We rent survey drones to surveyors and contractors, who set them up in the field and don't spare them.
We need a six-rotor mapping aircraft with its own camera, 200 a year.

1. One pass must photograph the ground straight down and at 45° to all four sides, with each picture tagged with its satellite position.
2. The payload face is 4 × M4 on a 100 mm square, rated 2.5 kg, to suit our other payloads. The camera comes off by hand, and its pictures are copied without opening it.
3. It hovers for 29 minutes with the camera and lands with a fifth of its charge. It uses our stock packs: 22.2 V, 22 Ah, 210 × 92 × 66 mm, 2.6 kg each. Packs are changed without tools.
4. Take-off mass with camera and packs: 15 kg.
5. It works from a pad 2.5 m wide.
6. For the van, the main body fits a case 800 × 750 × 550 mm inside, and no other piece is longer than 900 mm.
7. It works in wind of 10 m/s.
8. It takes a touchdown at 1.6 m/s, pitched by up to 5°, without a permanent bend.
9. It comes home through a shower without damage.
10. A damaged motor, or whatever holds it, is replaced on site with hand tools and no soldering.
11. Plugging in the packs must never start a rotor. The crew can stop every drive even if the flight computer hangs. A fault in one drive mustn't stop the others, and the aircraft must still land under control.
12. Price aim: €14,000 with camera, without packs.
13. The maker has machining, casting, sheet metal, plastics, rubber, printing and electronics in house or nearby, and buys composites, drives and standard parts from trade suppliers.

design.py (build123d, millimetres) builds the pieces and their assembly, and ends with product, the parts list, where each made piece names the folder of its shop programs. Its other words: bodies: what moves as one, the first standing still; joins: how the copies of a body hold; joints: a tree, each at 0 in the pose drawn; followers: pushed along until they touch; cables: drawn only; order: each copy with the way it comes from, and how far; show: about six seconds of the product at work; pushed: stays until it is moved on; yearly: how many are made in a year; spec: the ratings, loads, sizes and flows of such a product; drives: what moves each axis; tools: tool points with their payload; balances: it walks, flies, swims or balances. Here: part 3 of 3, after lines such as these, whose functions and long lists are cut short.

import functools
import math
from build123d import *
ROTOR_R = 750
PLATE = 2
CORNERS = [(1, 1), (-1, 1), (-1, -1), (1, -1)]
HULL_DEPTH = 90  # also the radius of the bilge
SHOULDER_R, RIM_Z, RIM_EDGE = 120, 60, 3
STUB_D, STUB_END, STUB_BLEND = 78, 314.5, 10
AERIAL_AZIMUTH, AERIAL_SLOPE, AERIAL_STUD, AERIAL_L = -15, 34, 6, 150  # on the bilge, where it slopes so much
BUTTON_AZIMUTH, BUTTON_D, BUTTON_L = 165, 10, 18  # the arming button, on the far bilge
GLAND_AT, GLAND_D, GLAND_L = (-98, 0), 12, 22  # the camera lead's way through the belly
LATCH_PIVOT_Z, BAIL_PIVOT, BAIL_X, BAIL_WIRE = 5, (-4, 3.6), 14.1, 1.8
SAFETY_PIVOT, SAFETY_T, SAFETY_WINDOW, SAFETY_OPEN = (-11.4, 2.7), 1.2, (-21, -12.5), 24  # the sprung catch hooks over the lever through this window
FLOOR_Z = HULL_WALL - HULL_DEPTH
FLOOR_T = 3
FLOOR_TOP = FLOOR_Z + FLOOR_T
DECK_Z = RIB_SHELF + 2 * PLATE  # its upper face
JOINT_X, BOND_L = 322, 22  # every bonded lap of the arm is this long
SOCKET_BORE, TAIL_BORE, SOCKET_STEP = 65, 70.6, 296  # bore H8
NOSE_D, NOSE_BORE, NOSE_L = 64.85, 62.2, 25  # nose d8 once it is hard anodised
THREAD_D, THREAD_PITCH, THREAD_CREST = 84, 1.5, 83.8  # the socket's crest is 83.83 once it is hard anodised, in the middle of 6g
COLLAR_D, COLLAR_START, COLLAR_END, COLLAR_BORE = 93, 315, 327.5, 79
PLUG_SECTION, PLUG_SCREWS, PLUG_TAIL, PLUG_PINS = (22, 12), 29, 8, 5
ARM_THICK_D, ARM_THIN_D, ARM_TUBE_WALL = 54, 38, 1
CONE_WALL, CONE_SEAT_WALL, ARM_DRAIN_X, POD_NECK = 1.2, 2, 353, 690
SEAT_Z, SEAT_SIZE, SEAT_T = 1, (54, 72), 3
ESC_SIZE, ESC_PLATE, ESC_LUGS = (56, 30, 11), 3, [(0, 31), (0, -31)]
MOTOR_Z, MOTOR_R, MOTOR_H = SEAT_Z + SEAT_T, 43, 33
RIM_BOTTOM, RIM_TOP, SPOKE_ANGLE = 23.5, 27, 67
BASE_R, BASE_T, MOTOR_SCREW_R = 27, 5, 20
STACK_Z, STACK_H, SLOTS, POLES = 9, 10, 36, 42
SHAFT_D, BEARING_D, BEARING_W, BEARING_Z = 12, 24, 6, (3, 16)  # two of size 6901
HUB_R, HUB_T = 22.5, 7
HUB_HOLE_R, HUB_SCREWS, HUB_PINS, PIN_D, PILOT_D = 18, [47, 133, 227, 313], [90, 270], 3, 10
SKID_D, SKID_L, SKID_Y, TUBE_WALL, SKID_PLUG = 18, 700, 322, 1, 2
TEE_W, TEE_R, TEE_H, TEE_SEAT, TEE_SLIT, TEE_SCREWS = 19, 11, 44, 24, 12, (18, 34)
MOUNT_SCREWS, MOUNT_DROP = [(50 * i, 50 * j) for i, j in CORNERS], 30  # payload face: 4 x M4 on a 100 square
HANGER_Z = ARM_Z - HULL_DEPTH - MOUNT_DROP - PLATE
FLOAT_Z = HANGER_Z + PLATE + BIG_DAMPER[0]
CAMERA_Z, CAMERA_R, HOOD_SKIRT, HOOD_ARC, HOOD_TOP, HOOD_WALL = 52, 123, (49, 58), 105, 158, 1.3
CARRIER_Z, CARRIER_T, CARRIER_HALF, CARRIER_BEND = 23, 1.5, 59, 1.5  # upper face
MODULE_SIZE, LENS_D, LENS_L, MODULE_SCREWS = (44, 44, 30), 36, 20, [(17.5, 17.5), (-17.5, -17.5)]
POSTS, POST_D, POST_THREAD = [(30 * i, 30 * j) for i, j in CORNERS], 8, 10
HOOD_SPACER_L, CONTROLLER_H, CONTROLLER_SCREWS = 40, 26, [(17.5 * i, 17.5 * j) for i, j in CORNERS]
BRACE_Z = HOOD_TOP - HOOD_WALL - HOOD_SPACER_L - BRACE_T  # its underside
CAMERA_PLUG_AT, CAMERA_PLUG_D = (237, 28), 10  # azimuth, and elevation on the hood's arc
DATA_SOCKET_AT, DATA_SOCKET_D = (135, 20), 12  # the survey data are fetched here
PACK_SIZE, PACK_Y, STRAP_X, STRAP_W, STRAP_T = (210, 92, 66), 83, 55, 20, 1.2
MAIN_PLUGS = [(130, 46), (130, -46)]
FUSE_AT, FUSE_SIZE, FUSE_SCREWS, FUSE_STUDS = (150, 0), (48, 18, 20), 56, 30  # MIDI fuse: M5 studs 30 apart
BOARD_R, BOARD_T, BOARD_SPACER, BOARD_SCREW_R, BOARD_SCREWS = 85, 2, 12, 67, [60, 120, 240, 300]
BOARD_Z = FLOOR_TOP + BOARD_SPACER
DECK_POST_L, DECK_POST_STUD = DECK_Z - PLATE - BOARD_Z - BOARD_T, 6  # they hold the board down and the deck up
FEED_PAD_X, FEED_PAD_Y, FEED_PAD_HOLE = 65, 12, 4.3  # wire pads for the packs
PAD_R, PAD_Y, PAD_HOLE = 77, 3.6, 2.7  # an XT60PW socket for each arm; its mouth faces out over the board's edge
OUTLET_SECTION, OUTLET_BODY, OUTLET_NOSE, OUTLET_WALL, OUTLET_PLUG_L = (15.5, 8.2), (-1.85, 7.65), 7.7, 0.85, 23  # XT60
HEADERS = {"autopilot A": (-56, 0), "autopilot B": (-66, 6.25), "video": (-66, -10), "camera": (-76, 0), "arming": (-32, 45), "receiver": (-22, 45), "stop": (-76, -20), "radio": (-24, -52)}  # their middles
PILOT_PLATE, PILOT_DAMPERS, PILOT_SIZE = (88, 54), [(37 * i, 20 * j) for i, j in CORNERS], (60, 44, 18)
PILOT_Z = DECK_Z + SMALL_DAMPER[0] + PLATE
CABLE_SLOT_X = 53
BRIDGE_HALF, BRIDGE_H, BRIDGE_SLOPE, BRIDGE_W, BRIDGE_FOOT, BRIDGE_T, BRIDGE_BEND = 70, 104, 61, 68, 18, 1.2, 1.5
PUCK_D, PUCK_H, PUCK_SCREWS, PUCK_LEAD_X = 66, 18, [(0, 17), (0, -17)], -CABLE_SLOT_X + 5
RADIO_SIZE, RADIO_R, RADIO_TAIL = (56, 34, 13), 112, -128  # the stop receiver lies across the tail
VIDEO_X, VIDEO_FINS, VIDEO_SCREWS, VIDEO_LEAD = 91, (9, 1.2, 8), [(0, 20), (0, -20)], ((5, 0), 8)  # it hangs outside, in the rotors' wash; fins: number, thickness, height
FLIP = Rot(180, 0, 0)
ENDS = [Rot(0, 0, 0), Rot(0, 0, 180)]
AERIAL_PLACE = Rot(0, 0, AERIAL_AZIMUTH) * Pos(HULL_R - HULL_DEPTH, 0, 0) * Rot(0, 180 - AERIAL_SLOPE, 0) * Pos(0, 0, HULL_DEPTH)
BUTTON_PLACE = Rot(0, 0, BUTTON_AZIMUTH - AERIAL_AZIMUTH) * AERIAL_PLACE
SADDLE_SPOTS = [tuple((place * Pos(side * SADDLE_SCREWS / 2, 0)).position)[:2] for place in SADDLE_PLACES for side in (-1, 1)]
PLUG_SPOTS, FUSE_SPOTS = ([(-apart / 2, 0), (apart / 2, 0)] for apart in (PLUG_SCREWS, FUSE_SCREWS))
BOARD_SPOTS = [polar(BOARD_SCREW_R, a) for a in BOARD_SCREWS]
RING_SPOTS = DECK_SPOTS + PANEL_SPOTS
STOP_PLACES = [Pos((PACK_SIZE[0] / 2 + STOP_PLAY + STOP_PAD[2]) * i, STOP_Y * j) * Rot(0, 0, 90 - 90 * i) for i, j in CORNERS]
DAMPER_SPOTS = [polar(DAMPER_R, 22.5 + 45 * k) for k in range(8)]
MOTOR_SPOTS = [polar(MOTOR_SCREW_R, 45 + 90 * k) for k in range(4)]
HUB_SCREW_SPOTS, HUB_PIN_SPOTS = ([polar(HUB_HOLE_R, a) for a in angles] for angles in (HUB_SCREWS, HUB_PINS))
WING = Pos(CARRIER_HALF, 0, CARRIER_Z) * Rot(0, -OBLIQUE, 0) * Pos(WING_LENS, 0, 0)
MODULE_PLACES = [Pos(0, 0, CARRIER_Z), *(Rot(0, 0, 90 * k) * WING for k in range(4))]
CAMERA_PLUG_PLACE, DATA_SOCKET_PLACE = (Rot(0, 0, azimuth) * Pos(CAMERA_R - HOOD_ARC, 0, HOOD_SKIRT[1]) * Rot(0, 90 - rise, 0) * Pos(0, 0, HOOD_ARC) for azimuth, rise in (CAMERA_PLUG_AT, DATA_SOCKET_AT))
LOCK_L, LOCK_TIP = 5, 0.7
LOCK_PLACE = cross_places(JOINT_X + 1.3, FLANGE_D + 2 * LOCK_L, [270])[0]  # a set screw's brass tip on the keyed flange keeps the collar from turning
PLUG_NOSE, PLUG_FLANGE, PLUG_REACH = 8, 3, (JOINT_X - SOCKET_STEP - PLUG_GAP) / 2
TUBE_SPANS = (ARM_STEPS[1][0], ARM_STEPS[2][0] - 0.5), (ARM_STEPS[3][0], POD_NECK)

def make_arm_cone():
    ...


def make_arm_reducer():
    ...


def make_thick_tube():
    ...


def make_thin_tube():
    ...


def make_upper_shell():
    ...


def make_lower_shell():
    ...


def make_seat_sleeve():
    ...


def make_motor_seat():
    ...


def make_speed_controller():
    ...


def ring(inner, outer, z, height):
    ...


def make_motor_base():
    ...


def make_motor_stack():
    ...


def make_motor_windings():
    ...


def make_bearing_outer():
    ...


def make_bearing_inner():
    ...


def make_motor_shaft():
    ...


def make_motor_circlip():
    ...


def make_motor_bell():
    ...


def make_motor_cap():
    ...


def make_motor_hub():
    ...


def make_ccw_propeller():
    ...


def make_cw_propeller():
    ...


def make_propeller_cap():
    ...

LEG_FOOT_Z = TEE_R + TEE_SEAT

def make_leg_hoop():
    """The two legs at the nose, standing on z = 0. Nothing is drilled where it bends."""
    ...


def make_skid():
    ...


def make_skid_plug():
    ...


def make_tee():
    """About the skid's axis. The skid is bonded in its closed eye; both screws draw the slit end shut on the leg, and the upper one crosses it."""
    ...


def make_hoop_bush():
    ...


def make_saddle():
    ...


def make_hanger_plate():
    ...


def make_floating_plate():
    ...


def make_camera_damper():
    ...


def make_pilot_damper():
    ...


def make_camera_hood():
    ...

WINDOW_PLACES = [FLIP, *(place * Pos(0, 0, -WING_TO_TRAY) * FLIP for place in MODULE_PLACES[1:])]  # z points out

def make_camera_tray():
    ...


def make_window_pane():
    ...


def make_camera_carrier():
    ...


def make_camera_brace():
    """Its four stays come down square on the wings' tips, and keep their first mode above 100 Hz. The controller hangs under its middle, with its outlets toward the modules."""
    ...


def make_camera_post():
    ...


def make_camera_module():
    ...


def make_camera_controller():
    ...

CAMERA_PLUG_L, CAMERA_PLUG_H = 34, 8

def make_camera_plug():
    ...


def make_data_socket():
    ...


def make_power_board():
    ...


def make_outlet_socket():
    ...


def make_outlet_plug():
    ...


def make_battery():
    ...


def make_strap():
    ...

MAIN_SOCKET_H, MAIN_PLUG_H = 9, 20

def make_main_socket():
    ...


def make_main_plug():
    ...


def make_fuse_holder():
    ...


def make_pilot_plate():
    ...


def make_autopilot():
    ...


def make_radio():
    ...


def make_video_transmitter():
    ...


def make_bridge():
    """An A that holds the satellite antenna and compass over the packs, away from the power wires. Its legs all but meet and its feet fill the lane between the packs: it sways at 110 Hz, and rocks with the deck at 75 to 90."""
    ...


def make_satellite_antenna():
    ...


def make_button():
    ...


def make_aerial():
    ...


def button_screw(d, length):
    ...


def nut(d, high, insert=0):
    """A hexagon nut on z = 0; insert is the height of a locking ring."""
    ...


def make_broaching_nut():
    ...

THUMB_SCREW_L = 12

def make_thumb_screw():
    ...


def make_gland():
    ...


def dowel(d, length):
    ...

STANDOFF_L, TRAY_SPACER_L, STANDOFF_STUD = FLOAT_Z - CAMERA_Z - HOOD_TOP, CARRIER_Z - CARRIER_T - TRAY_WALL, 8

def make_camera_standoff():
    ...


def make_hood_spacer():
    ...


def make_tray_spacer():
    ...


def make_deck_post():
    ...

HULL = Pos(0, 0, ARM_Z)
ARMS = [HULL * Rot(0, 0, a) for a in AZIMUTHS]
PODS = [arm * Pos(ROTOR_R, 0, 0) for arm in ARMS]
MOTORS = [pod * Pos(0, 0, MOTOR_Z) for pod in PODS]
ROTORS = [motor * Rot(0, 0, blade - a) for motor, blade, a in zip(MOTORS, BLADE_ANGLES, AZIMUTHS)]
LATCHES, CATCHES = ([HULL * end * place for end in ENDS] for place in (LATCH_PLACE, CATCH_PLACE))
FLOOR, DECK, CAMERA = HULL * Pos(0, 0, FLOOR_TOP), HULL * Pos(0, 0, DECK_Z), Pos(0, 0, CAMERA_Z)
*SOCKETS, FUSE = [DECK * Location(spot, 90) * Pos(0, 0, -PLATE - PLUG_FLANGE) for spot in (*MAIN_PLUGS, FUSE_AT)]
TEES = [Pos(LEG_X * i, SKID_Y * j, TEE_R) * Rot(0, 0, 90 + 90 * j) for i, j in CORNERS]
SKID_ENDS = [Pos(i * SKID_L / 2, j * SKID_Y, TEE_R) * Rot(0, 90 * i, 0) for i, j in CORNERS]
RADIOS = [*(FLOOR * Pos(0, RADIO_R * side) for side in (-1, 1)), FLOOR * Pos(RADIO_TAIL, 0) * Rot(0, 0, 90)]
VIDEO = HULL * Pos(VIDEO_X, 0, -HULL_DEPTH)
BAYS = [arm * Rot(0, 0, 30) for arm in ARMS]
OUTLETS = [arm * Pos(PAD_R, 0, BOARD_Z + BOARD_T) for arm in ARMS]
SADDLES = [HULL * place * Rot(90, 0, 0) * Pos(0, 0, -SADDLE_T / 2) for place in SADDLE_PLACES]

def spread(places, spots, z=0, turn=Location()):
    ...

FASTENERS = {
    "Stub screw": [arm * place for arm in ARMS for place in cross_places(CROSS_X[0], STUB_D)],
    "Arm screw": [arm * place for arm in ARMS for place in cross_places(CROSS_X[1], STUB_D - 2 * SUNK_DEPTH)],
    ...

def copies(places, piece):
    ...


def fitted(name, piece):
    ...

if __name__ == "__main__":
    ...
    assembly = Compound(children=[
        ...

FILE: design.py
        *copies(ARMS, make_arm_cone()),  # Arm cone
        *copies(ARMS, make_thick_tube()),  # Thick arm tube
        *copies(ARMS, make_arm_reducer()),  # Arm reducer
        *copies(ARMS, make_thin_tube()),  # Thin arm tube
        *copies(ARMS, make_lower_shell()),  # Lower arm shell
        *copies(ARMS, make_upper_shell()),  # Upper arm shell
        *copies([pod * Pos(0, 0, SEAT_Z) for pod in PODS], make_motor_seat()),  # Motor seat
        *fitted("Seat sleeve", make_seat_sleeve()),  # Seat sleeve
        *fitted("Seat screw", button_screw(3, 8)),  # Seat screw
        *copies([pod * Pos(0, 0, SEAT_Z) for pod in PODS], make_speed_controller()),  # Speed controller
        *fitted("Controller screw", button_screw(3, 6)),  # Controller screw
        *copies(MOTORS, make_motor_base()),  # Motor base
        *copies(MOTORS, make_motor_stack()),  # Motor stator
        *copies(MOTORS, make_motor_windings()),  # Motor windings
        *copies([motor * Pos(0, 0, z) for motor in MOTORS for z in BEARING_Z], make_bearing_outer()),  # Motor bearing outer ring
        *copies([rotor * Pos(0, 0, z) for rotor in ROTORS for z in BEARING_Z], make_bearing_inner()),  # Motor bearing inner ring
        *copies(ROTORS, make_motor_shaft()),  # Motor shaft
        *copies(ROTORS, make_motor_circlip()),  # Motor circlip
        *copies(ROTORS, make_motor_bell()),  # Motor bell
        *copies(ROTORS, make_motor_cap()),  # Motor cap
        *copies(ROTORS, make_motor_hub()),  # Motor hub
        *fitted("Motor screw", button_screw(4, 8)),  # Motor screw
        *fitted("Drive pin", dowel(PIN_D, 12)),  # Drive pin
        *copies([rotor * Pos(0, 0, MOTOR_H) for rotor in ROTORS[::2]], make_ccw_propeller()),  # Anticlockwise propeller
        *copies([rotor * Pos(0, 0, MOTOR_H) for rotor in ROTORS[1::2]], make_cw_propeller()),  # Clockwise propeller
        *copies([rotor * Pos(0, 0, MOTOR_H + HUB_T) for rotor in ROTORS], make_propeller_cap()),  # Propeller cap
        *fitted("Propeller screw", button_screw(3, 14)),  # Propeller screw
        *copies([Pos(0, 0, LEG_FOOT_Z) * end for end in ENDS], make_leg_hoop()),  # Leg hoop
        *copies(SADDLES, make_hoop_bush()),  # Hoop bush
        *copies(SADDLES, make_saddle()),  # Saddle
        *fitted("Saddle screw", button_screw(3, 30)),  # Saddle screw
        *fitted("Saddle nut", make_broaching_nut()),  # Saddle nut
        *copies(TEES, make_tee()),  # T fitting
        *fitted("Tee screw", button_screw(3, 25)),  # Tee screw
        *fitted("Tee nut", nut(3, 2.4)),  # Tee nut
        *copies([Pos(0, y, TEE_R) for y in (SKID_Y, -SKID_Y)], make_skid()),  # Skid
        *copies(SKID_ENDS, make_skid_plug()),  # Skid plug
        *copies(spread([Location()], MOUNT_SCREWS, HANGER_Z + PLATE), ring(2, 4, 0, MOUNT_DROP)),  # Mount spacer
        *fitted("Mount screw", button_screw(4, 12)),  # Mount screw
        *fitted("Thumb screw", make_thumb_screw()),  # Thumb screw
        Pos(0, 0, HANGER_Z) * make_hanger_plate(),  # Hanger plate-1
        *copies(spread([Location()], DAMPER_SPOTS, HANGER_Z + PLATE), make_camera_damper()),  # Camera damper
        Pos(0, 0, FLOAT_Z) * make_floating_plate(),  # Floating plate-1
        *fitted("Camera screw", button_screw(4, 8)),  # Camera screw
        *copies(spread([CAMERA], POSTS, HOOD_TOP), make_camera_standoff()),  # Camera standoff
        CAMERA * make_camera_hood(),  # Camera hood-1
        CAMERA * CAMERA_PLUG_PLACE * make_camera_plug(),  # Camera plug-1
        *fitted("Plug nut", nut(CAMERA_PLUG_D, 3)),  # Plug nut
        CAMERA * DATA_SOCKET_PLACE * make_data_socket(),  # Data socket-1
        *fitted("Data nut", nut(DATA_SOCKET_D, 2.5)),  # Data nut
        *copies(spread([CAMERA], POSTS, CARRIER_Z), make_camera_post()),  # Camera post
        CAMERA * make_camera_carrier(),  # Camera carrier-1
        *copies([CAMERA * place for place in MODULE_PLACES], make_camera_module()),  # Camera module
        *fitted("Module screw", button_screw(3, 6)),  # Module screw
        CAMERA * make_camera_brace(),  # Camera brace-1
        *fitted("Brace screw", button_screw(3, 8)),  # Brace screw
        *fitted("Brace nut", nut(3, 2.4, 1.6)),  # Brace nut
        *fitted("Hood spacer", make_hood_spacer()),  # Hood spacer
        CAMERA * Pos(0, 0, BRACE_Z) * FLIP * make_camera_controller(),  # Camera controller-1
        *fitted("Case screw", button_screw(3, 6)),  # Case screw
        *fitted("Tray spacer", make_tray_spacer()),  # Tray spacer
        CAMERA * make_camera_tray(),  # Camera tray-1
        *copies([CAMERA * place for place in WINDOW_PLACES], make_window_pane()),  # Window pane
        *fitted("Tray screw", button_screw(4, 8)),  # Tray screw
        HULL * Pos(*GLAND_AT, -HULL_DEPTH) * FLIP * make_gland(),  # Cable gland-1
        *fitted("Gland nut", nut(GLAND_D, 6)),  # Gland nut
        *copies(spread([FLOOR], BOARD_SPOTS), ring(1.5, 3, 0, BOARD_SPACER)),  # Board spacer

        *fitted("Belly screw", button_screw(3, 10)),  # Belly screw
        HULL * Pos(0, 0, BOARD_Z) * make_power_board(),  # Power board-1
        *copies(OUTLETS, make_outlet_socket()),  # Outlet socket
        *copies(OUTLETS, make_outlet_plug()),  # Outlet plug
        *fitted("Deck post", make_deck_post()),  # Deck post
        RADIOS[0] * make_radio(),  # Telemetry radio-1
        RADIOS[1] * make_radio(),  # Control receiver-1
        RADIOS[2] * make_radio(),  # Stop receiver-1
        VIDEO * make_video_transmitter(),  # Video transmitter-1
        *fitted("Video screw", button_screw(3, 10)),  # Video screw
        HULL * AERIAL_PLACE * make_aerial(),  # Aerial-1
        *fitted("Aerial nut", nut(AERIAL_STUD, 2.5)),  # Aerial nut
        *copies(spread([DECK], PILOT_DAMPERS), make_pilot_damper()),  # Autopilot damper
        HULL * Pos(0, 0, PILOT_Z - PLATE) * make_pilot_plate(),  # Autopilot plate-1
        HULL * Pos(0, 0, PILOT_Z) * make_autopilot(),  # Autopilot-1
        DECK * make_bridge(),  # Antenna bridge-1
        *fitted("Bridge screw", button_screw(3, 8)),  # Bridge screw
        *fitted("Bridge nut", nut(3, 2.4, 1.6)),  # Bridge nut
        DECK * Pos(0, 0, BRIDGE_H) * make_satellite_antenna(),  # Satellite antenna-1
        *fitted("Antenna screw", button_screw(3, 6)),  # Antenna screw
        HULL * BUTTON_PLACE * make_button(),  # Arming button-1
        *fitted("Button nut", nut(BUTTON_D, 2)),  # Button nut
        *copies(SOCKETS, make_main_socket()),  # Main socket
        FUSE * make_fuse_holder(),  # Main fuse-1
        *fitted("Panel screw", button_screw(2.5, 5)),  # Panel screw
        *copies([socket * Pos(0, 0, MAIN_SOCKET_H + MAIN_PLUG_H) * FLIP for socket in SOCKETS], make_main_plug()),  # Main plug
        *copies([DECK * Pos(0, y) for y in (PACK_Y, -PACK_Y)], make_battery()),  # Battery
        *copies([DECK * Pos(x, y) for y in (PACK_Y, -PACK_Y) for x in (STRAP_X, -STRAP_X)], make_strap()),  # Battery strap
    ])


# ---------------------------------------------------------------- the product

GLOSS, ANODISED, CARBON = "#1b1d27 paint", "black anodised", "#232427 plastic"
LAMINATE, ALUMINIUM, STRONG_ALUMINIUM, FILLED_NYLON, CARBON_FIBRE = "phenolic laminate", "aluminium 6061-T6", "aluminium 7075-T6", "PA6-GF30", "carbon fibre"
MOTOR = "brushless outrunner motor 8010, 100 KV, 36N42P, 50 V, 900 W"
LATCH = "toggle latch 40 x 15, wire bail, with sprung safety catch, stainless steel, 200 N"
PROPELLER = "carbon propeller 28 x 9.2 in, one piece, balanced, {}"
CARBON_TUBE = "roll-wrapped carbon-fibre tube {} x {}, 90 GPa, gloss, {:g} long"
ZENITH, NADIR = [0, 0, 1], [0, 0, -1]
LOCK_OPEN, LEVER_OPEN = 360, 130
COLLAR_TURNS = 28


def point(place, *local):
    return [round(v, 3) for v in (place * Pos(*local)).position]


def way(place, *local):
    return [round(v, 5) for v in ((place * Pos(*local)).position - place.position)]


def some(name, first, count=1):
    return [f"{name}-{first + k}" for k in range(count)]


def share(name, k, count=1):
    """The copies that belong to the k-th arm, leg or latch."""
    return some(name, k * count + 1, count)


def made(name, material, finish, **more):
    return {name: {"folder": name.lower().replace(" ", "_"), "material": material, "finish": finish, **more}}


def unit(name, sold_as, material, finish, grams, **more):
    return {name: {"bought": sold_as, "material": material, "finish": finish, "grams": grams, **more}}


def standard(size, finish, *names):
    return {name: {"bought": size, "finish": finish} for name in names}


def thread(d, pitch, start, end, male=False):
    return {"male": male, "d": d, "pitch": pitch, "from": list(start), "to": list(end)}


def tapped(d, pitch, spots, z0, z1):
    return [thread(d, pitch, (*spot, z0), (*spot, z1)) for spot in spots]


pieces = {
    **made("Hull", "PA6", GLOSS),
    **made("Lid", "ASA", "white plastic"),
    **made("Gasket", "foam", "black foam"),
    **made("Stop pad", "foam", "black foam"),
    **{k: v for name in ("Floor frame", "Wall bracket", "Deck", "Plug panel", "Propeller cap", "Hanger plate", "Floating plate", "Autopilot plate")
       for k, v in made(name, LAMINATE, CARBON).items()},
    **{k: v for name in ("Lid ring", "Rib", "Fork", "Rim tie", "Inner ring", "Pack stop") for k, v in made(name, ALUMINIUM, ANODISED).items()},
    **made("Socket", ALUMINIUM, ANODISED, threads=[thread(THREAD_D, THREAD_PITCH, (JOINT_X, 0, 0), (STUB_END, 0, 0), True)]),
    **made("Spigot", ALUMINIUM, ANODISED),
    **made("Collar", ALUMINIUM, ANODISED, threads=[thread(THREAD_D, THREAD_PITCH, (COLLAR_START, 0, 0), (JOINT_X, 0, 0))]),
    **made("Arm cone", ALUMINIUM, GLOSS),
    **made("Arm reducer", ALUMINIUM, GLOSS),
    **made("Upper arm shell", FILLED_NYLON, GLOSS),
    **made("Lower arm shell", FILLED_NYLON, GLOSS),
    **made("Motor seat", ALUMINIUM, ANODISED),
    **made("Leg hoop", STRONG_ALUMINIUM, ANODISED),
    **made("T fitting", ALUMINIUM, ANODISED),
    **made("Saddle", ALUMINIUM, ANODISED),
    **made("Hoop bush", "rubber EPDM", "black rubber"),
    **made("Camera hood", "ASA", "black plastic"),
    **made("Camera tray", "ASA", "black plastic"),
    **made("Camera carrier", "aluminium 5052-H32", ANODISED),
    **made("Camera brace", "aluminium 5052-H32", ANODISED),
    **made("Camera post", ALUMINIUM, "aluminium"),
    **made("Panel post", ALUMINIUM, "aluminium"),
    **made("Antenna bridge", "aluminium 5052-H32", "aluminium"),
    **made("Power board", "FR4", "green"),
    **unit("Thick arm tube", CARBON_TUBE.format(ARM_THICK_D, ARM_TUBE_WALL, TUBE_SPANS[0][1] - TUBE_SPANS[0][0]), CARBON_FIBRE, GLOSS, 32),
    **unit("Thin arm tube", CARBON_TUBE.format(ARM_THIN_D, ARM_TUBE_WALL, TUBE_SPANS[1][1] - TUBE_SPANS[1][0]), CARBON_FIBRE, GLOSS, 26),
    **unit("Skid", CARBON_TUBE.format(SKID_D, TUBE_WALL, SKID_L), CARBON_FIBRE, GLOSS, 58),
    **unit("Anticlockwise propeller", PROPELLER.format("anticlockwise"), CARBON_FIBRE, GLOSS, 90),  # a carbon skin over foam
    **unit("Clockwise propeller", PROPELLER.format("clockwise"), CARBON_FIBRE, GLOSS, 90),
    **unit("Seat sleeve", "flanged compression limiter for M3, 4.8 x 2.5, flange 7 x 2", "aluminium", "aluminium", 0.25),
    # The motor's parts weigh what their shapes do; half of the windings' room is copper.
    **unit("Motor base", MOTOR, "aluminium 7075", ANODISED, 25, threads=tapped(4, 0.7, MOTOR_SPOTS, 0, BASE_T)),
    **unit("Motor stator", MOTOR, "electrical steel", "#3f9f78 paint", 76),
    **unit("Motor windings", MOTOR, "copper", "copper", 55),
    **unit("Motor bearing outer ring", MOTOR, "bearing steel", "steel", 7),
    **unit("Motor bearing inner ring", MOTOR, "bearing steel", "steel", 3),
    **unit("Motor shaft", MOTOR, "stainless steel", "steel", 16),
    **unit("Motor circlip", MOTOR, "spring steel", "blackened steel", 0.5),
    **unit("Motor bell", MOTOR, "steel and neodymium", "blackened steel", 55),
    **unit("Motor cap", MOTOR, "aluminium 7075", "#e3b084 paint", 16),
    **unit("Motor hub", MOTOR, "aluminium 7075", ANODISED, 11, threads=tapped(3, 0.5, HUB_SCREW_SPOTS, MOTOR_H, RIM_TOP)),
    **unit("Speed controller", "brushless speed controller 12S, 50 V, 40 A, sensorless, field-oriented, opto-isolated input, supply current limit set to 19 A, potted", "aluminium", ANODISED, 60),  # the pod is open to rain, and drains
    **unit("Stub plug", "sealed panel socket, 2 power and 3 signal contacts, floating, 60 V, 40 A", "PA6", "yellow plastic", 11),
    **unit("Arm plug", "sealed panel plug, 2 power and 3 signal contacts, 60 V, 40 A", "PA6", "yellow plastic", 10),
    **unit("Outlet socket", "XT60PW-F board socket, right-angled, 2 poles, 60 V, 30 A", "PA6", "yellow plastic", 4),
    **unit("Outlet plug", "XT60H-M cable plug with sheath, 2 poles, 60 V, 30 A", "PA6", "yellow plastic", 4),
    **unit("Main socket", "anti-spark panel socket, 2 poles, 60 V, 150 A", "PA6", "yellow plastic", 12, threads=tapped(2.5, 0.45, PLUG_SPOTS, 0, PLUG_FLANGE)),  # in brass inserts
    **unit("Main plug", "anti-spark battery plug, 2 poles, 60 V, 150 A", "PA6", "yellow plastic", 10),
    **unit("Main fuse", "MIDI fuse 150 A, 58 V, in a panel holder with cover", "PA6", "black plastic", 28, threads=tapped(2.5, 0.45, FUSE_SPOTS, 0, PLUG_FLANGE)),  # in brass inserts
    **unit("Battery", "lithium polymer battery pack 6S, 22.2 V, 22000 mAh, 25C, with protection board and thermistor", "lithium polymer", "#2f5fa8 plastic", 2600),
    **unit("Battery strap", "hook-and-loop strap 20 x 400", "fabric", "black fabric", 7, flexible=True),
    **unit("Autopilot", "flight controller 5 V 2.5 W, three inertial sets, two barometers, two supply inputs, camera port, CAN", "aluminium", "#b8402a paint", 75),
    **unit("Satellite antenna", "GNSS receiver with antenna and compass, 5 V 0.5 W", "ABS", "light grey plastic", 48, threads=tapped(3, 0.5, PUCK_SCREWS, 0, 6)),
    **unit("Arming button", "sealed momentary push button M10 with LED, one make contact, 30 V 0.1 A", "PA6", "green plastic", 5, threads=[thread(BUTTON_D, 0.75, (0, 0, 0), (0, 0, -6), True)]),
    **unit("Stop receiver", "radio stop receiver 2.4 GHz with its own antenna, relay and hand-held transmitter, 5 V 0.3 W", "ABS", "dark grey plastic", 16),
    **unit("Telemetry radio", "telemetry radio modem 900 MHz, 12 V 2 W", "aluminium", "aluminium", 30),
    **unit("Control receiver", "radio control receiver 2.4 GHz with its own antenna and a relay channel, 5 V 0.3 W", "ABS", "dark grey plastic", 16),
    **unit("Video transmitter", "video transmitter 5.8 GHz in a sealed finned case, with its own antenna, 12 V 5 W", "aluminium", ANODISED, 52, threads=tapped(3, 0.5, VIDEO_SCREWS, 0, -7)),
    **unit("Aerial", "whip aerial 900 MHz with knuckle and bulkhead stud", "ABS", "black plastic", 18, threads=[thread(AERIAL_STUD, 0.75, (0, 0, 0), (0, 0, -8), True)]),
    **unit("Camera module", "mapping camera module 24 MP with lens, 12 V 3 W", "aluminium", ANODISED, 230, threads=tapped(3, 0.5, MODULE_SCREWS, 0, 6)),
    **unit("Camera controller", "five-channel trigger and storage unit with 12 V outlets for the modules, 24 V 3 W", "aluminium", "aluminium", 80, threads=tapped(3, 0.5, CONTROLLER_SCREWS, 0, 6)),
    **unit("Camera plug", "circular elbow connector M10, 8 poles, 2 A", "brass", "chrome", 20, threads=[thread(CAMERA_PLUG_D, 0.75, (0, 0, 0), (0, 0, -7), True)]),
    **unit("Data socket", "sealed USB-C panel socket M12, 5 V", "PA6", "black plastic", 5, threads=[thread(DATA_SOCKET_D, 1, (0, 0, 0), (0, 0, -10), True)]),
    **unit("Window pane", "optical glass window, dia. 44 x 1.5, anti-reflection coated", "glass", "glass", 5.7),
    **unit("Camera damper", "gimbal damper ball 15 mm, for 7 mm holes", "silicone", "black rubber", 2),
    **unit("Autopilot damper", "gimbal damper ball 10 mm, for 5 mm holes", "silicone", "blue rubber", 1),
    **unit("Skid plug", "tube end plug for tube dia. 18 x 1", "rubber", "black rubber", 1.5),
    **unit("Latch base", LATCH, "stainless steel", "stainless steel", 1.8),
    **unit("Latch lever", LATCH, "stainless steel", "stainless steel", 2.5),
    **unit("Latch bail", LATCH, "stainless steel", "stainless steel", 1.1),
    **unit("Safety catch", LATCH, "stainless steel", "stainless steel", 0.3),
    **unit("Catch", "long catch plate for toggle latch 40, stainless steel, 250 N", "stainless steel", "stainless steel", 1.8),
    **unit("Mount spacer", "aluminium round spacer M4 x 30, threaded, outside 8", "aluminium", ANODISED, 3, threads=tapped(4, 0.7, [(0, 0)], 0, MOUNT_DROP)),
    **unit("Board spacer", "aluminium round spacer M3 x 12, threaded, outside 6", "aluminium", "aluminium", 0.7, threads=tapped(3, 0.5, [(0, 0)], 0, BOARD_SPACER)),
    **unit("Tray spacer", "male-female hexagon standoff M4 x 20 + 8, 7 across flats, aluminium", "aluminium", "aluminium", 2.2,
           threads=[thread(4, 0.7, (0, 0, 0), (0, 0, -STANDOFF_STUD), True), thread(4, 0.7, (0, 0, TRAY_SPACER_L), (0, 0, TRAY_SPACER_L - 9))]),
    **unit("Thumb screw", "knurled thumb screw M4 x 12, with collar and locking patch, head 16 x 9.5", "stainless steel", "stainless steel", 8.7, threads=[thread(4, 0.7, (0, 0, 0), (0, 0, -THUMB_SCREW_L), True)]),
    **unit("Collar lock", "set screw M3 x 5 with brass tip and locking patch, socket 1.5", "steel", "blackened steel", 0.2, threads=[thread(3, 0.5, (0, 0, 0), (0, 0, LOCK_TIP - LOCK_L), True)]),  # the patch keeps it in when it is slackened
    **unit("Camera standoff", "male-female hexagon standoff M4 x 40 + 8, 7 across flats, aluminium", "aluminium", ANODISED, 4.6,
           threads=[thread(4, 0.7, (0, 0, 0), (0, 0, -STANDOFF_STUD), True), thread(4, 0.7, (0, 0, STANDOFF_L), (0, 0, STANDOFF_L - 9))]),
    **unit("Hood spacer", "male-female hexagon standoff M4 x 40 + 8, 7 across flats, aluminium", "aluminium", ANODISED, 4.6,
           threads=[thread(4, 0.7, (0, 0, 0), (0, 0, -STANDOFF_STUD), True), thread(4, 0.7, (0, 0, HOOD_SPACER_L), (0, 0, HOOD_SPACER_L - 9))]),
    **unit("Saddle nut", "broaching nut M3 for laminate, hole 4.2", "stainless steel", "stainless steel", 0.3, threads=tapped(3, 0.5, [(0, 0)], -1.5, 1.5)),
    **unit("Deck post", "male-female hexagon standoff M3 x 35 + 6, 5.5 across flats, aluminium", "aluminium", "aluminium", 2.5, threads=[thread(3, 0.5, (0, 0, 0), (0, 0, -DECK_POST_STUD), True)]),
    **unit("Aerial nut", "panel nut M6x0.75", "brass", "brass", 1, threads=tapped(AERIAL_STUD, 0.75, [(0, 0)], 0, 2.5)),
    **unit("Button nut", "panel nut M10x0.75", "brass", "chrome", 1.5, threads=tapped(BUTTON_D, 0.75, [(0, 0)], 0, 2)),
    **unit("Plug nut", "panel nut M10x0.75", "brass", "chrome", 2, threads=tapped(CAMERA_PLUG_D, 0.75, [(0, 0)], 0, 3)),
    **unit("Data nut", "panel nut M12x1", "PA6", "black plastic", 0.5, threads=tapped(DATA_SOCKET_D, 1, [(0, 0)], 0, 2.5)),
    **standard("GLAND M12", "black plastic", "Cable gland"),
    **standard("ISO4035 M12x1.5", "stainless steel", "Gland nut"),
    **standard("ORING 62x1.5", "black rubber", "Arm seal"),
    **standard("ISO2338 3x6", "stainless steel", "Key pin", "Tie pin"),
    **standard("ISO2338 3x12", "blackened steel", "Drive pin"),
    **standard("ISO7380 M2.5x5", "stainless steel", "Panel screw"),
    **standard("ISO7380 M2.5x6", "stainless steel", "Latch screw", "Plug screw"),
    **standard("ISO7380 M2.5x5", "blackened steel", "Catch screw"),
    **standard("ISO7380 M3x5", "blackened steel", "Stub screw"),  # its tip stays out of the bore even where the stub's wall is thinnest
    **standard("ISO10642 M3x6", "blackened steel", "Arm screw"),
    **standard("ISO7380 M3x6", "stainless steel", "Controller screw", "Module screw", "Case screw", "Antenna screw"),
    **standard("ISO7380 M3x8", "stainless steel", "Bridge screw", "Brace screw", "Post screw", "Seat screw", "Stop screw"),
    **standard("ISO7380 M3x10", "stainless steel", "Belly screw", "Video screw"),
    **standard("ISO7380 M3x14", "stainless steel", "Propeller screw"),
    **standard("ISO7380 M3x25", "stainless steel", "Tee screw"),
    **standard("ISO7380 M3x30", "stainless steel", "Saddle screw"),
    **standard("ISO7380 M4x8", "stainless steel", "Motor screw", "Deck screw", "Camera screw", "Tray screw"),
    **standard("ISO7380 M4x12", "stainless steel", "Mount screw"),
    **standard("ISO4032 M2.5", "stainless steel", "Latch nut"),
    **standard("CLINCH M4", "zinc steel", "Deck nut"),
    **standard("ISO10511 M3", "stainless steel", "Bridge nut", "Brace nut", "Stop nut"),
    **standard("ISO4032 M3", "stainless steel", "Tee nut"),
}


def propeller_of(k):
    return f"{'Clockwise' if k % 2 else 'Anticlockwise'} propeller-{k // 2 + 1}"


def of(k, **counts):
    """The copies of the k-th arm, from piece names written with underscores and how many each arm has."""
    return [copy for name, count in counts.items() for copy in share(name.replace("_", " "), k, count)]


def motor_fixed(k):
    return of(k, Motor_base=1, Motor_stator=1, Motor_windings=1, Motor_bearing_outer_ring=2)


def motor_turning(k):
    return of(k, Motor_bearing_inner_ring=2, Motor_shaft=1, Motor_circlip=1, Motor_bell=1, Motor_cap=1, Motor_hub=1)


bodies, joints, drives = {"frame": ["Hull-1"], "lid": ["Lid-1", "Lid ring-1", *some("Catch", 1, 2), *some("Catch screw", 1, 4), *some("Latch nut", 5, 4)]}, [], []
joins = [["Floor frame-1", "Hull-1", "glue"], ["Gasket-1", "Hull-1", "glue"], ["Lid ring-1", "Lid-1", "glue"], *([pane, "Camera tray-1", "glue"] for pane in some("Window pane", 1, len(WINDOW_PLACES))),
         *([broached, "Floor frame-1", "press"] for broached in some("Saddle nut", 1, len(SADDLE_SPOTS))), *([clinch, "Inner ring-1", "press"] for clinch in some("Deck nut", 1, len(RING_SPOTS))),
         # The next four are held by foam tape that peels off
         ["Autopilot-1", "Autopilot plate-1", "glue"],
         *([f"{radio}-1", "Floor frame-1", "glue"] for radio in ("Telemetry radio", "Control receiver", "Stop receiver")),
         *([ball, plate, "snap"] for ball in some("Camera damper", 1, 8) for plate in ("Hanger plate-1", "Floating plate-1")),
         *([ball, plate, "snap"] for ball in some("Autopilot damper", 1, 4) for plate in ("Deck-1", "Autopilot plate-1")),
         *([f"Main plug-{n}", f"Main socket-{n}", "press"] for n in (1, 2))]  # their sprung contacts grip
for k, n in enumerate(range(1, 5)):
    skid, hoop = f"Skid-{k // 2 + 1}", f"Leg hoop-{1 if CORNERS[k][0] > 0 else 2}"
    joins += [[f"Hoop bush-{n}", hoop, "press"], [hoop, f"T fitting-{n}", "clamp"], [skid, f"T fitting-{n}", "glue"], [f"Skid plug-{n}", skid, "press"],
              [f"Battery strap-{n}", f"Battery-{k // 2 + 1}", "tie"], [f"Battery strap-{n}", "Deck-1", "tie"], [f"Stop pad-{n}", f"Pack stop-{n}", "glue"]]
for k, arm in enumerate(ARMS):
    n = k + 1
    bodies[f"arm {n}"] = [*of(k, Spigot=1, Arm_seal=1, Arm_plug=1, Arm_screw=4, Arm_cone=1, Thick_arm_tube=1, Arm_reducer=1, Thin_arm_tube=1, Upper_arm_shell=1, Lower_arm_shell=1,
                              Motor_seat=1, Seat_sleeve=4, Seat_screw=4, Speed_controller=1, Controller_screw=2, Motor_screw=4), *of(k + 6, Plug_screw=2), *motor_fixed(k)]
    bodies[f"collar {n}"], bodies[f"lock {n}"] = [f"Collar-{n}"], [f"Collar lock-{n}"]
    bodies[f"rotor {n}"] = [*motor_turning(k), propeller_of(k), *of(k, Drive_pin=2, Propeller_cap=1, Propeller_screw=4)]
    joints += [
        {"name": f"arm {n}", "type": "slide", "on": "frame", "moves": f"arm {n}", "at": point(arm, JOINT_X, 0, 0), "axis": way(arm, 1, 0, 0), "range": [0, NOSE_L + 10],
         "comes_out": True, "after": {f"lock {n}": LOCK_OPEN, f"collar {n}": 360 * COLLAR_TURNS}, "holds_by": [f"Collar-{n}", f"Spigot-{n}"]},
        {"name": f"collar {n}", "type": "screw", "on": "frame", "moves": f"collar {n}", "at": point(arm, JOINT_X, 0, 0), "axis": way(arm, 1, 0, 0), "pitch": THREAD_PITCH,
         "range": [0, 360 * COLLAR_TURNS], "comes_out": True, "after": {f"lock {n}": LOCK_OPEN}, "holds_by": [f"Collar lock-{n}", f"Spigot-{n}"]},
        {"name": f"lock {n}", "type": "screw", "on": f"collar {n}", "moves": f"lock {n}", "at": point(arm * LOCK_PLACE, 0, 0, 0), "axis": NADIR, "pitch": 0.5, "range": [0, 720 * LOCK_L],
         "comes_out": True, "holds_by": [f"Collar lock-{n}", f"Spigot-{n}"]},
        {"name": f"rotor {n}", "type": "hinge", "on": f"arm {n}", "moves": f"rotor {n}", "at": point(MOTORS[k], 0, 0, STACK_Z), "axis": NADIR if k % 2 else ZENITH},
    ]
    drives += [{"joint": f"rotor {n}", "by": [f"Motor stator-{n}", f"Motor bell-{n}"], "rated": 1.3, "peak": 2.1, "speed": 3100 * 6, "brake": False}]
    chain = of(k, Spigot=1, Arm_cone=1, Thick_arm_tube=1, Arm_reducer=1, Thin_arm_tube=1, Lower_arm_shell=1, Upper_arm_shell=1)
    joins += [*([f"Rib-{n}", other, "glue"] for other in ("Floor frame-1", "Inner ring-1", f"Socket-{n}")),
              *([f"Fork-{n}", other, "glue"] for other in (f"Socket-{n}", f"Rib-{n}", f"Rim tie-{n}", f"Rim tie-{(k - 1) % 6 + 1}")), *([pin, f"Fork-{n}", "press"] for pin in share("Tie pin", k, 2)),
              [f"Outlet socket-{n}", "Power board-1", "solder"], [f"Outlet plug-{n}", f"Outlet socket-{n}", "press"],  # its split pins grip
              [f"Wall bracket-{n}", "Hull-1", "glue"], [f"Wall bracket-{n}", f"Rim tie-{n}", "glue"], [f"Socket-{n}", "Hull-1", "glue"], [f"Key pin-{n}", f"Socket-{n}", "press"],
              *([inner, outer, "glue"] for inner, outer in zip(chain, chain[1:])), [f"Thin arm tube-{n}", f"Upper arm shell-{n}", "glue"],
              *([sleeve, f"Lower arm shell-{n}", "glue"] for sleeve in share("Seat sleeve", k, 4)), *([pin, f"Motor hub-{n}", "glue"] for pin in share("Drive pin", k, 2))]
for n, (latch, end) in enumerate(zip(LATCHES, ("nose", "tail")), 1):
    bodies |= {f"{end} lever": [f"Latch lever-{n}"], f"{end} bail": [f"Latch bail-{n}"], f"{end} safety": [f"Safety catch-{n}"]}
    joints += [
        {"name": f"{end} safety", "type": "hinge", "on": "frame", "moves": f"{end} safety", "at": point(latch, SAFETY_PIVOT[0], 0, SAFETY_PIVOT[1]), "axis": way(latch, 0, -1, 0), "range": [0, SAFETY_OPEN],
         "holds_by": [f"Safety catch-{n}", f"Latch base-{n}"]},
        {"name": f"{end} latch", "type": "hinge", "on": "frame", "moves": f"{end} lever", "at": point(latch, 0, 0, LATCH_PIVOT_Z), "axis": way(latch, 0, 1, 0), "range": [0, LEVER_OPEN],
         "after": {f"{end} safety": SAFETY_OPEN}, "holds_by": [f"Safety catch-{n}", f"Latch lever-{n}"]},
        {"name": f"{end} bail", "type": "hinge", "on": f"{end} lever", "moves": f"{end} bail", "at": point(latch, BAIL_PIVOT[0], 0, BAIL_PIVOT[1]), "axis": way(latch, 0, -1, 0), "range": [0, 150]},
    ]
# The lid is latched, and only lies loose once both levers are open and the bails are swung clear by hand
joints += [{"name": "lid", "type": "slide", "on": "frame", "moves": "lid", "at": point(HULL, 0, 0, RIM_Z), "axis": ZENITH, "range": [0, 120], "loose": True,
            "after": {"nose safety": SAFETY_OPEN, "tail safety": SAFETY_OPEN, "nose latch": LEVER_OPEN, "tail latch": LEVER_OPEN}}]


def put(names, direction=ZENITH, travel=60):
    return {"put": [names] if isinstance(names, str) else names, "from": direction, "travel": travel}


def fasten(name, first=1, count=None):
    """One step for each direction from which these fasteners go in."""
    places, steps = FASTENERS[name], {}
    for n in range(first, first + count if count else len(places) + 1):
        steps.setdefault(tuple(way(places[n - 1], 0, 0, 1)), []).append(f"{name}-{n}")
    return [put(names, list(direction), 48 if name in ("Tee screw", "Saddle screw") else 16) for direction, names in steps.items()]


def group(name, first, steps, direction, travel):
    """Builds a group on its first piece, then brings it in."""
    return [{"group": name, "steps": [{"put": [first]}, *steps]}, put(f"@{name}", direction, travel)]


def plug_steps(n, plug, direction):
    return [put(plug, direction, 40), *(step | {"travel": 35} for step in fasten("Plug screw", 2 * n - 1, 2))]


order = [{"put": ["Hull-1"]}]
for n, latch in enumerate(LATCHES, 1):
    moving = [f"Latch lever-{n}", f"Latch bail-{n}", f"Safety catch-{n}"]
    swung_open = {part: way(latch, 30, 0, 12) for part in moving}
    order += [put([f"Latch base-{n}", *moving], way(latch, 0, 0, 1), 30), fasten("Latch screw", 2 * n - 1, 2)[0] | {"aside": swung_open},
              {"put": share("Latch nut", n - 1, 2), "path": [way(latch, 0, 0, -60), [0, 0, 90]]}]
order += [put("Aerial-1", way(AERIAL_PLACE, 0, 0, 1), 20), *fasten("Aerial nut"),
          put("Arming button-1", way(BUTTON_PLACE, 0, 0, 1), 20), *fasten("Button nut"),
          put("Cable gland-1", NADIR, 15), put("Gland nut-1", travel=170), *group("floor", "Floor frame-1", fasten("Saddle nut"), ZENITH, 170)]
for n, arm in enumerate(ARMS, 1):  # a 60 degree fixture holds the six sockets by their bores and keys until the whole frame has cured; each socket carries its rib and fork
    out = way(arm, 1, 0, 0)
    order += [*group(f"socket {n}", f"Socket-{n}", [put(f"Key pin-{n}", travel=10), *plug_steps(n, f"Stub plug-{n}", out)], out, 85), *fasten("Stub screw", 4 * n - 3, 4),
              {"put": [f"Rib-{n}"], "path": [way(arm, -53, 0, 0), [0, 0, FLOOR_T + 1], way(arm, -48, 0, 0), [0, 0, 160]]},
              {"group": f"fork {n}", "steps": [{"put": [f"Fork-{n}"]}, *fasten("Tie pin", 2 * n - 1, 2)]}, {"put": [f"@fork {n}"], "path": [way(arm, -95, 0, 0), [0, 0, 60]]}]
order += group("inner ring", "Inner ring-1", fasten("Deck nut"), ZENITH, 130)
for n, bay in enumerate(BAYS, 1):
    order += [{"put": [f"Wall bracket-{n}"], "path": [way(bay, -16, 0, -3), [0, 0, 160]]}, {"put": [f"Rim tie-{n}"], "path": [[0, 0, 5], way(bay, -70, 0, 0), [0, 0, 50]]}]
skids = [[put(f"{part}-{n}", way(SKID_ENDS[n - 1], 0, 0, 1), travel) for n in pair for part, travel in (("T fitting", 230), ("Skid plug", 20))] for pair in ((1, 2), (3, 4))]
gear = skids[0]
for n, corners in enumerate(((1, 4), (2, 3)), 1):
    gear += group(f"hoop {n}", f"Leg hoop-{n}", [{"put": [f"Hoop bush-{corner}"], "along": f"Leg hoop-{n}"} for corner in corners], ZENITH, 30)
gear += [*group("skid", "Skid-2", skids[1], NADIR, 30), *fasten("Tee screw"), *fasten("Tee nut")]
camera = [put(f"Camera module-{n}", way(place, 0, 0, 1), 25) for n, place in enumerate(MODULE_PLACES, 1)]
camera += [*fasten("Module screw"), put(some("Camera post", 1, 4)), *fasten("Tray spacer"),
           *group("brace", "Camera brace-1", [put("Camera controller-1", NADIR), *fasten("Case screw")], ZENITH, 80), *fasten("Hood spacer"), *fasten("Brace screw"), *fasten("Brace nut"),
           *group("tray", "Camera tray-1", [put(f"Window pane-{n}", way(place, 0, 0, 1), 25) for n, place in enumerate(WINDOW_PLACES, 1)], NADIR, 60), *fasten("Tray screw"),
           *group("hood", "Camera hood-1", [put("Camera plug-1", way(CAMERA_PLUG_PLACE, 0, 0, 1), 15), *fasten("Plug nut"), put("Data socket-1", way(DATA_SOCKET_PLACE, 0, 0, 1), 15), *fasten("Data nut")], ZENITH, 120), put(some("Camera standoff", 1, 4), travel=15)]
mount = [put(some("Camera damper", 1, 8), travel=10), put("Floating plate-1", travel=30),
         *group("camera", "Camera carrier-1", camera, NADIR, 60), *fasten("Camera screw")]
panel = [put([*some("Main socket", 1, 2), "Main fuse-1"], NADIR, 25), *fasten("Panel screw")]
deck = [put(some("Pack stop", 1, 4)), *fasten("Stop screw"), *fasten("Stop nut"), *(put(f"Stop pad-{n}", way(place, -1, 0, 0), 10) for n, place in enumerate(STOP_PLACES, 1)),
        put(some("Autopilot damper", 1, 4), travel=10), put("Autopilot plate-1"), put("Autopilot-1"),
        *group("bridge", "Antenna bridge-1", [put("Satellite antenna-1"), *fasten("Antenna screw")], ZENITH, 60),
        *fasten("Bridge screw"), *fasten("Bridge nut")]
order += [*({"put": [radio], "path": [[0, 45 * side, 0], [0, 0, 170]]} for radio, side in (("Telemetry radio-1", 1), ("Control receiver-1", -1))), put("Stop receiver-1", travel=170),
          put([*some("Board spacer", 1, 4), *some("Panel post", 1, 2)], travel=170), *fasten("Belly screw"), put(some("Mount spacer", 1, 4), NADIR), *fasten("Mount screw"),
          put("Video transmitter-1", NADIR), *fasten("Video screw"), *group("gear", "Skid-1", gear, NADIR, 60), put(some("Saddle", 1, 4), NADIR, 30), *fasten("Saddle screw"),
          group("panel", "Plug panel-1", panel, ZENITH, 170)[0], group("board", "Power board-1", [put(some("Outlet socket", 1, 6), travel=10)], ZENITH, 170)[0],
          put(["@board", "@panel"], travel=170), *fasten("Post screw"), *fasten("Deck post"),
          *({"put": [f"Outlet plug-{n}"], "path": [way(arm, OUTLET_NOSE + 1, 0, 0), way(arm, 0, 14 if n <= 3 else -14, 0), [0, 0, 170]]} for n, arm in enumerate(ARMS, 1)),
          *group("deck", "Deck-1", deck, ZENITH, 130), *fasten("Deck screw"),
          *group("payload", "Hanger plate-1", mount, NADIR, 45),
          *({"put": [f"Thumb screw-{n}"], "path": [[0, 0, -THUMB_SCREW_L - 1], [2 * x, 2 * y, 0]]} for n, (x, y) in enumerate(MOUNT_SCREWS, 1))]
for k, arm in enumerate(ARMS):  # a jig holds each pod upright to its key slot while the arm cures
    n, out, inward = k + 1, way(arm, 1, 0, 0), way(arm, -1, 0, 0)
    drive = [put(motor_fixed(k) + motor_turning(k)), *fasten("Drive pin", 2 * k + 1, 2), *fasten("Motor screw", 4 * k + 1, 4), put(f"Speed controller-{n}", NADIR), *fasten("Controller screw", 2 * k + 1, 2)]
    steps = [put(share("Seat sleeve", k, 4), NADIR, 45), put(f"Upper arm shell-{n}"), *(put(part, inward, 30) for part in of(k, Thin_arm_tube=1, Arm_reducer=1, Thick_arm_tube=1, Arm_cone=1, Collar=1)),
             *group(f"spigot {n}", f"Spigot-{n}", [*plug_steps(n + 6, f"Arm plug-{n}", inward), put(f"Arm seal-{n}", inward, 35)], inward, 60), *fasten("Arm screw", 4 * k + 1, 4),
             *group(f"drive {n}", f"Motor seat-{n}", drive, ZENITH, 60), *fasten("Seat screw", 4 * k + 1, 4)]
    order += [*group(f"arm {n}", f"Lower arm shell-{n}", steps, out, 50), *fasten("Collar lock", n, 1), put(propeller_of(k)), put(f"Propeller cap-{n}"), *fasten("Propeller screw", 4 * k + 1, 4)]
lid = [*(put(f"Catch-{n}", way(catch, 0, 0, 1), 20) for n, catch in enumerate(CATCHES, 1)), *fasten("Catch screw"), *fasten("Latch nut", 5, 4), put("Lid ring-1", NADIR, 20)]
order += [put(some("Battery", 1, 2), travel=130), {"put": some("Battery strap", 1, 4), "in_place": "tied"}, put(some("Main plug", 1, 2), travel=110), put("Gasket-1", travel=80),
          *group("lid", "Lid-1", lid, ZENITH, 80)]
order[-1]["aside"] = {f"Latch bail-{n}": way(latch, 0, 0, 25) for n, latch in enumerate(LATCHES, 1)}


def cable(d, colour, body, place, *stations):
    """A cable through stations (x, y, z, direction), given from place."""
    return {"d": d, "finish": f"{colour} rubber", "through": [[body, point(place, x, y, z), way(place, *Vector(heading).normalized())] for x, y, z, heading in stations]}


# Rails and leads
# 44.4 V (50.4 V full), 36 A in hover, 115 A peak: two packs in series over the 150 A fuse, through their anti-spark plugs and 8 AWG leads, to the power board's shunts. Either plug isolates the craft.
#   Each arm's outlet has a 30 A fuse in its plus and a MOSFET in its return. From its XT60 two 14 AWG wires go through the arm's plug pair to the speed controller, and three 16 AWG phase wires on to the motor.
#   Each controller limits its supply to 19 A, which is 3,100 rpm. Its command comes from the autopilot on an opto-isolated signal lead.
# Stop: each outlet has its own gate feed, hold-up and latch, so a fault in one leaves five flying, and an open lead changes nothing. All six wake off; the arming button, held for a second, sets them and lights.
#   The control receiver's relay channel, or the stop receiver, cuts all six drives whatever the autopilot does, once its contact has stood for some 50 ms. They stay off until they are armed again.
#   The arming button is touched only when the rotors stand.
# 5 V, 1 A, twice, from two converters to the autopilot's two supply inputs, of which either gives the 0.7 A; the first lead also brings the current and voltage signals. Through the autopilot: satellite antenna.
#   Both converters, each through a diode, also feed the control receiver and the stop receiver on their own headers. Each header has a 0.2 A current limiter, so a short there can't pull down the autopilot's supply.
# 24 V, 1 A, from the third converter: the camera's controller and through it the five modules, each on its own lead with trigger and data, 0.75 A.
# 12 V, 1 A, from the fourth: the video transmitter and the telemetry radio, 0.6 A, each on a header of its own.
# Camera: the autopilot's second lead carries the shutter command, the exposure mark coming back, the satellite time pulse and the position stream. The board passes them to the camera lead,
#   and that lead's video to the transmitter. The survey data are fetched at the hood's USB socket.
# The grey cables and the camera lead are sheathed, each with its supply, return and signal cores; only the control receiver's and the telemetry radio's leads to the autopilot have no supply core.
PLUS_X, MINUS_X, PLUS_Y = (1, 0, 0), (-1, 0, 0), (0, 1, 0)
PAD_Z, UNDER_DECK, PORT_X, PORT_Z = BOARD_Z + BOARD_T, DECK_Z - 12, PILOT_SIZE[0] / 2, PILOT_Z + 5
RADIO_Z, RADIO_END, HEADER_Z = FLOOR_TOP + 6, RADIO_SIZE[0] / 2, PAD_Z + 7
OUTLET_END, OUTLET_Z = PAD_R + OUTLET_BODY[1] + OUTLET_PLUG_L, PAD_Z + OUTLET_SECTION[1] / 2
ESC_X, ESC_Z = ESC_SIZE[0] / 2, SEAT_Z - ESC_PLATE - 4


def along_arm(y):
    """Out along the arm and round under the controller, with the slack to lift the motor seat out or draw the plug forward."""
    end = ROTOR_R + ESC_X
    return [(540, y, -9, PLUS_X), (POD_NECK + 4, y, -10, PLUS_X), (ROTOR_R - 20, y, -28, PLUS_X), (end, y, -28, PLUS_X), (end + 11, y, -17.5, ZENITH), (end, y, ESC_Z - 1, MINUS_X)]


def to_pilot(end, y):
    """Up through a slot of the deck, over the edge of the autopilot's plate and into its port."""
    return [(end * CABLE_SLOT_X, y, DECK_Z - 2, ZENITH), (end * PILOT_PLATE[0] / 2, y, PORT_Z, (-end, 0, 0.2)), (end * PORT_X, y, PORT_Z, (-end, 0, 0))]


def from_pilot(end, y):
    return [(*station[:3], -Vector(station[3])) for station in reversed(to_pilot(end, y))]


def header(name, heading=ZENITH):
    return (*HEADERS[name], HEADER_Z, heading)


cables = []
for k, arm in enumerate(ARMS):
    body = f"arm {k + 1}"
    for side, colour in ((1, "red"), (-1, "black")):  # the bow behind the outlet plug is the slack to draw it
        y = side * PLUG_PINS
        cables += [cable(3.4, colour, "frame", arm, (OUTLET_END, side * PAD_Y, OUTLET_Z, PLUS_X), (152, side * 28, OUTLET_Z, PLUS_X), (200, y + side, -48, (1, 0, 0.5)), (236, y, -22, (1, 0, 0.9)),
                         (SOCKET_STEP - PLUG_TAIL, y, -2, PLUS_X)),
                   cable(3.4, colour, body, arm, (JOINT_X + PLUG_TAIL, y, -2, PLUS_X), *along_arm(y))]
    cables += [cable(2, "white", body, arm, (JOINT_X + PLUG_TAIL, 0, 3, PLUS_X), *along_arm(0))]
    cables += [cable(2.2, "black", body, PODS[k], (-ESC_X, y, ESC_Z - 1, MINUS_X), (-ESC_X - 7, y, 0, ZENITH), (-ESC_X - 7, y, MOTOR_Z + STACK_Z - 3, ZENITH)) for y in (-6, 0, 6)]
    end, lane = (1 if k in (0, 1, 5) else -1), {0: 8, 1: 14, 2: 8, 3: -8, 4: -14, 5: -8}[k]
    lead = cable(2, "white", "frame", HULL, *from_pilot(end, lane), *([(end * 30, 2.8 * lane, UNDER_DECK - 2, (-end, lane / 14, 0))] if k % 3 == 1 else []))
    beside = 10 if k in (2, 5) else -10
    lead["through"] += cable(2, "white", "frame", arm, (105, beside, UNDER_DECK - 3, PLUS_X), (185, beside, -46, (1, 0, 0.1)), (232, beside, -16, (1, 0, 0.8)), (262, beside / 2, 2, (1, -beside / 40, 0.1)), (SOCKET_STEP - PLUG_TAIL, 0, 3, PLUS_X))["through"]
    cables += [lead]
tail = DECK_Z - PLATE - PLUG_FLANGE - PLUG_TAIL
top = tail + PLUG_TAIL + MAIN_SOCKET_H + MAIN_PLUG_H

for (x, y), side in zip(MAIN_PLUGS, (1, -1)):
    for pin, colour in ((PLUG_PINS, "red"), (-PLUG_PINS, "black")):
        cables += [cable(6, colour, "frame", HULL, (PACK_SIZE[0] / 2, y + 3 * side + pin, top + 28, PLUS_X), (x, y + pin, top, NADIR))]
    cables += [cable(6, "red" if side > 0 else "black", "frame", HULL, (x, y + side * PLUG_PINS, tail, NADIR), (x - 20, y - 2 * side, tail - 17, (-1, -0.6 * side, 0.1)), (FEED_PAD_X + 20, side * 22, PAD_Z + 13, (-1, -0.5 * side, 0)),
                     (FEED_PAD_X, side * FEED_PAD_Y, PAD_Z, (-1, -0.5 * side, -1.5)))]
    pin, stud = Vector(x, y - side * PLUG_PINS, tail), Vector(FUSE_AT[0], side * FUSE_STUDS / 2, tail)
    cables += [cable(6, "blue", "frame", HULL, (*pin, NADIR), (*((pin + stud) / 2 - Vector(0, 0, 19)), stud - pin), (*stud, ZENITH))]  # series link, over the fuse
cables += [
    cable(3, "grey", "frame", HULL, header("autopilot A"), *to_pilot(-1, 1)),  # first 5 V, current and voltage
    cable(3.5, "grey", "frame", HULL, header("autopilot B"), *to_pilot(-1, 12)),  # second 5 V; shutter, exposure mark, time pulse, position
    cable(4, "grey", "frame", HULL, (-PUCK_D / 2, 0, DECK_Z + BRIDGE_H + 9, MINUS_X), (PUCK_LEAD_X, 0, DECK_Z + BRIDGE_H - 5, NADIR), (PUCK_LEAD_X, -4, 10, NADIR), (-PORT_X, -4, PORT_Z + 7, PLUS_X)),  # satellite antenna
    cable(3, "grey", "frame", HULL, (*point(BUTTON_PLACE, 0, 0, -BUTTON_L), way(BUTTON_PLACE, 0, 0, -1)), (-160, 42, -52, PLUS_X), (-60, 45, -48, PLUS_X), header("arming", NADIR)),  # arming button and its lamp
    cable(3, "grey", "frame", HULL, (RADIO_TAIL + RADIO_SIZE[1] / 2, HEADERS["stop"][1], RADIO_Z, PLUS_X), header("stop", PLUS_X)),  # the stop receiver's 5 V and its stop
    cable(3, "grey", "frame", HULL, (-RADIO_END, RADIO_R - 6, RADIO_Z, MINUS_X), (-48, 88, -62, (0, -1, 0.6)), (-24, 66, -48, (0.2, -1, 0)), header("receiver", NADIR)),  # the control receiver's 5 V and its stop
    cable(3, "grey", "frame", HULL, *from_pilot(1, 0), (68, -30, -46, (0, -1, 0)), (58, -92, -64, (-0.3, -1, -0.5)), (RADIO_END, 6 - RADIO_R, RADIO_Z, MINUS_X)),  # telemetry
    cable(3, "grey", "frame", HULL, (-RADIO_END, 6 - RADIO_R, RADIO_Z, MINUS_X), (-48, -90, -62, (0, 1, 0.6)), (-25, -70, -48, (0.2, 1, 0)), header("radio", NADIR)),  # its 12 V
    cable(3, "grey", "frame", HULL, *from_pilot(-1, 17), (-62, 95, -62, (0, 1, -0.3)), (-RADIO_END, RADIO_R + 6, RADIO_Z, PLUS_X)),  # receiver
    cable(2.5, "black", "frame", HULL, (RADIO_END, -6 - RADIO_R, RADIO_Z, PLUS_X), (82, -92, -78, (1, 1.4, 0)), (102, -59, -78, (1, 1.6, 0)), (136, -38, -72, (1, 0, 0.3)), (175, -42, -54, (1, -0.3, 0)),
          (*point(AERIAL_PLACE, 0, 0, -8), way(AERIAL_PLACE, 0, 0, 1))),  # the telemetry radio's aerial
    cable(3, "grey", "frame", HULL, header("video"), (-45, -12, -49, PLUS_X), (30, -3, -50, PLUS_X), (80, 0, -54, (1, 0, -0.2)), (VIDEO_X + VIDEO_LEAD[0][0], 0, FLOOR_TOP + 6, NADIR),
          (VIDEO_X + VIDEO_LEAD[0][0], 0, -HULL_DEPTH, NADIR)),  # 12 V and video
]
camera_lead = cable(4, "black", "frame", HULL, header("camera"), ((HEADERS["camera"][0] + GLAND_AT[0]) / 2, 0, HEADER_Z + 15, MINUS_X), (*GLAND_AT, FLOOR_Z + 8, NADIR),
                    (*GLAND_AT, -HULL_DEPTH - GLAND_L - 2, NADIR), (-112, -12, -160, (-0.2, -0.4, -1)))
camera_lead["through"] += cable(4, "black", "frame", CAMERA * CAMERA_PLUG_PLACE, (0, -CAMERA_PLUG_L, CAMERA_PLUG_H, PLUS_Y))["through"]
CONTROLLER_FACE = BRACE_Z - CONTROLLER_H
x, y, z = -14, MODULE_SIZE[1] / 2, BRACE_Z - CONTROLLER_H / 2  # the sockets in the controller's sides
cables += [camera_lead, cable(3, "grey", "frame", CAMERA, (*point(CAMERA_PLUG_PLACE, 0, 0, -7), way(CAMERA_PLUG_PLACE, 0, 0, -1)), (-24, -54, z - 3, (0.7, 1, 0)), (x, -y, z, PLUS_Y)),
           cable(3, "grey", "frame", CAMERA, (*point(DATA_SOCKET_PLACE, 0, 0, -10), way(DATA_SOCKET_PLACE, 0, 0, -1)), (-34, 56, z - 8, (1, -0.3, 0.2)), (x, y, z, (0, -1, 0))),
           cable(2, "grey", "frame", CAMERA, (0, 0, CONTROLLER_FACE, NADIR), (4, 4, (CONTROLLER_FACE + CARRIER_Z + MODULE_SIZE[2]) / 2, NADIR), (0, 0, CARRIER_Z + MODULE_SIZE[2], NADIR))]  # the nadir module
for k in range(4):
    cables += [cable(2, "grey", "frame", CAMERA * Rot(0, 0, 90 * k), (14, 0, CONTROLLER_FACE, NADIR), (32, 0, CONTROLLER_FACE - 16, PLUS_X), (*point(WING, 0, 0, MODULE_SIZE[2]), way(WING, 0, 0, -1)))]


def spin(*turns):
    return {f"rotor {n}": 360 * t for n, t in enumerate(turns, 1)}


product = {
    "name": "Six-rotor survey aircraft",
    "yearly": 200,
    "pieces": pieces,
    "bodies": bodies,
    "joins": joins,
    "joints": joints,
    "followers": [{"joint": f"{end} bail", "between": [f"Latch bail-{n}", "Hull-1"], "pushed": True} for n, end in ((1, "nose"), (2, "tail"))],
    "drives": drives,
    "tools": [{"on": "Floating plate-1", "at": [0, 0, FLOAT_Z], "payload_kg": 2.5}],  # the mount's rating, of which the camera takes 1.7
    "balances": True,
    "cables": cables,
    "order": order,
    "show": [
        {"move": spin(1, 1, 1, 1, 1, 1), "seconds": 1.5},
        {"move": spin(5, 5, 5, 5, 5, 5), "seconds": 1.5, "steady": True},
        {"move": spin(10, 8, 10, 8, 10, 8), "seconds": 1.5, "steady": True},
        {"move": spin(13, 12, 15, 13, 14, 11), "seconds": 1.5, "steady": True},
    ],
    "spec": {
        "grams": 15000,
        "volts": 44.4, "watts": 1600, "run_hours": 0.49,  # in hover at the 17.2 kg that it weighs in these materials, with a fifth of the charge left
        "loads": [{"on": "Motor seat-1", "newtons": 60, "way": ZENITH, "at": point(MOTORS[0], 0, 0, 0)}],  # a rotor's full thrust
    },
}
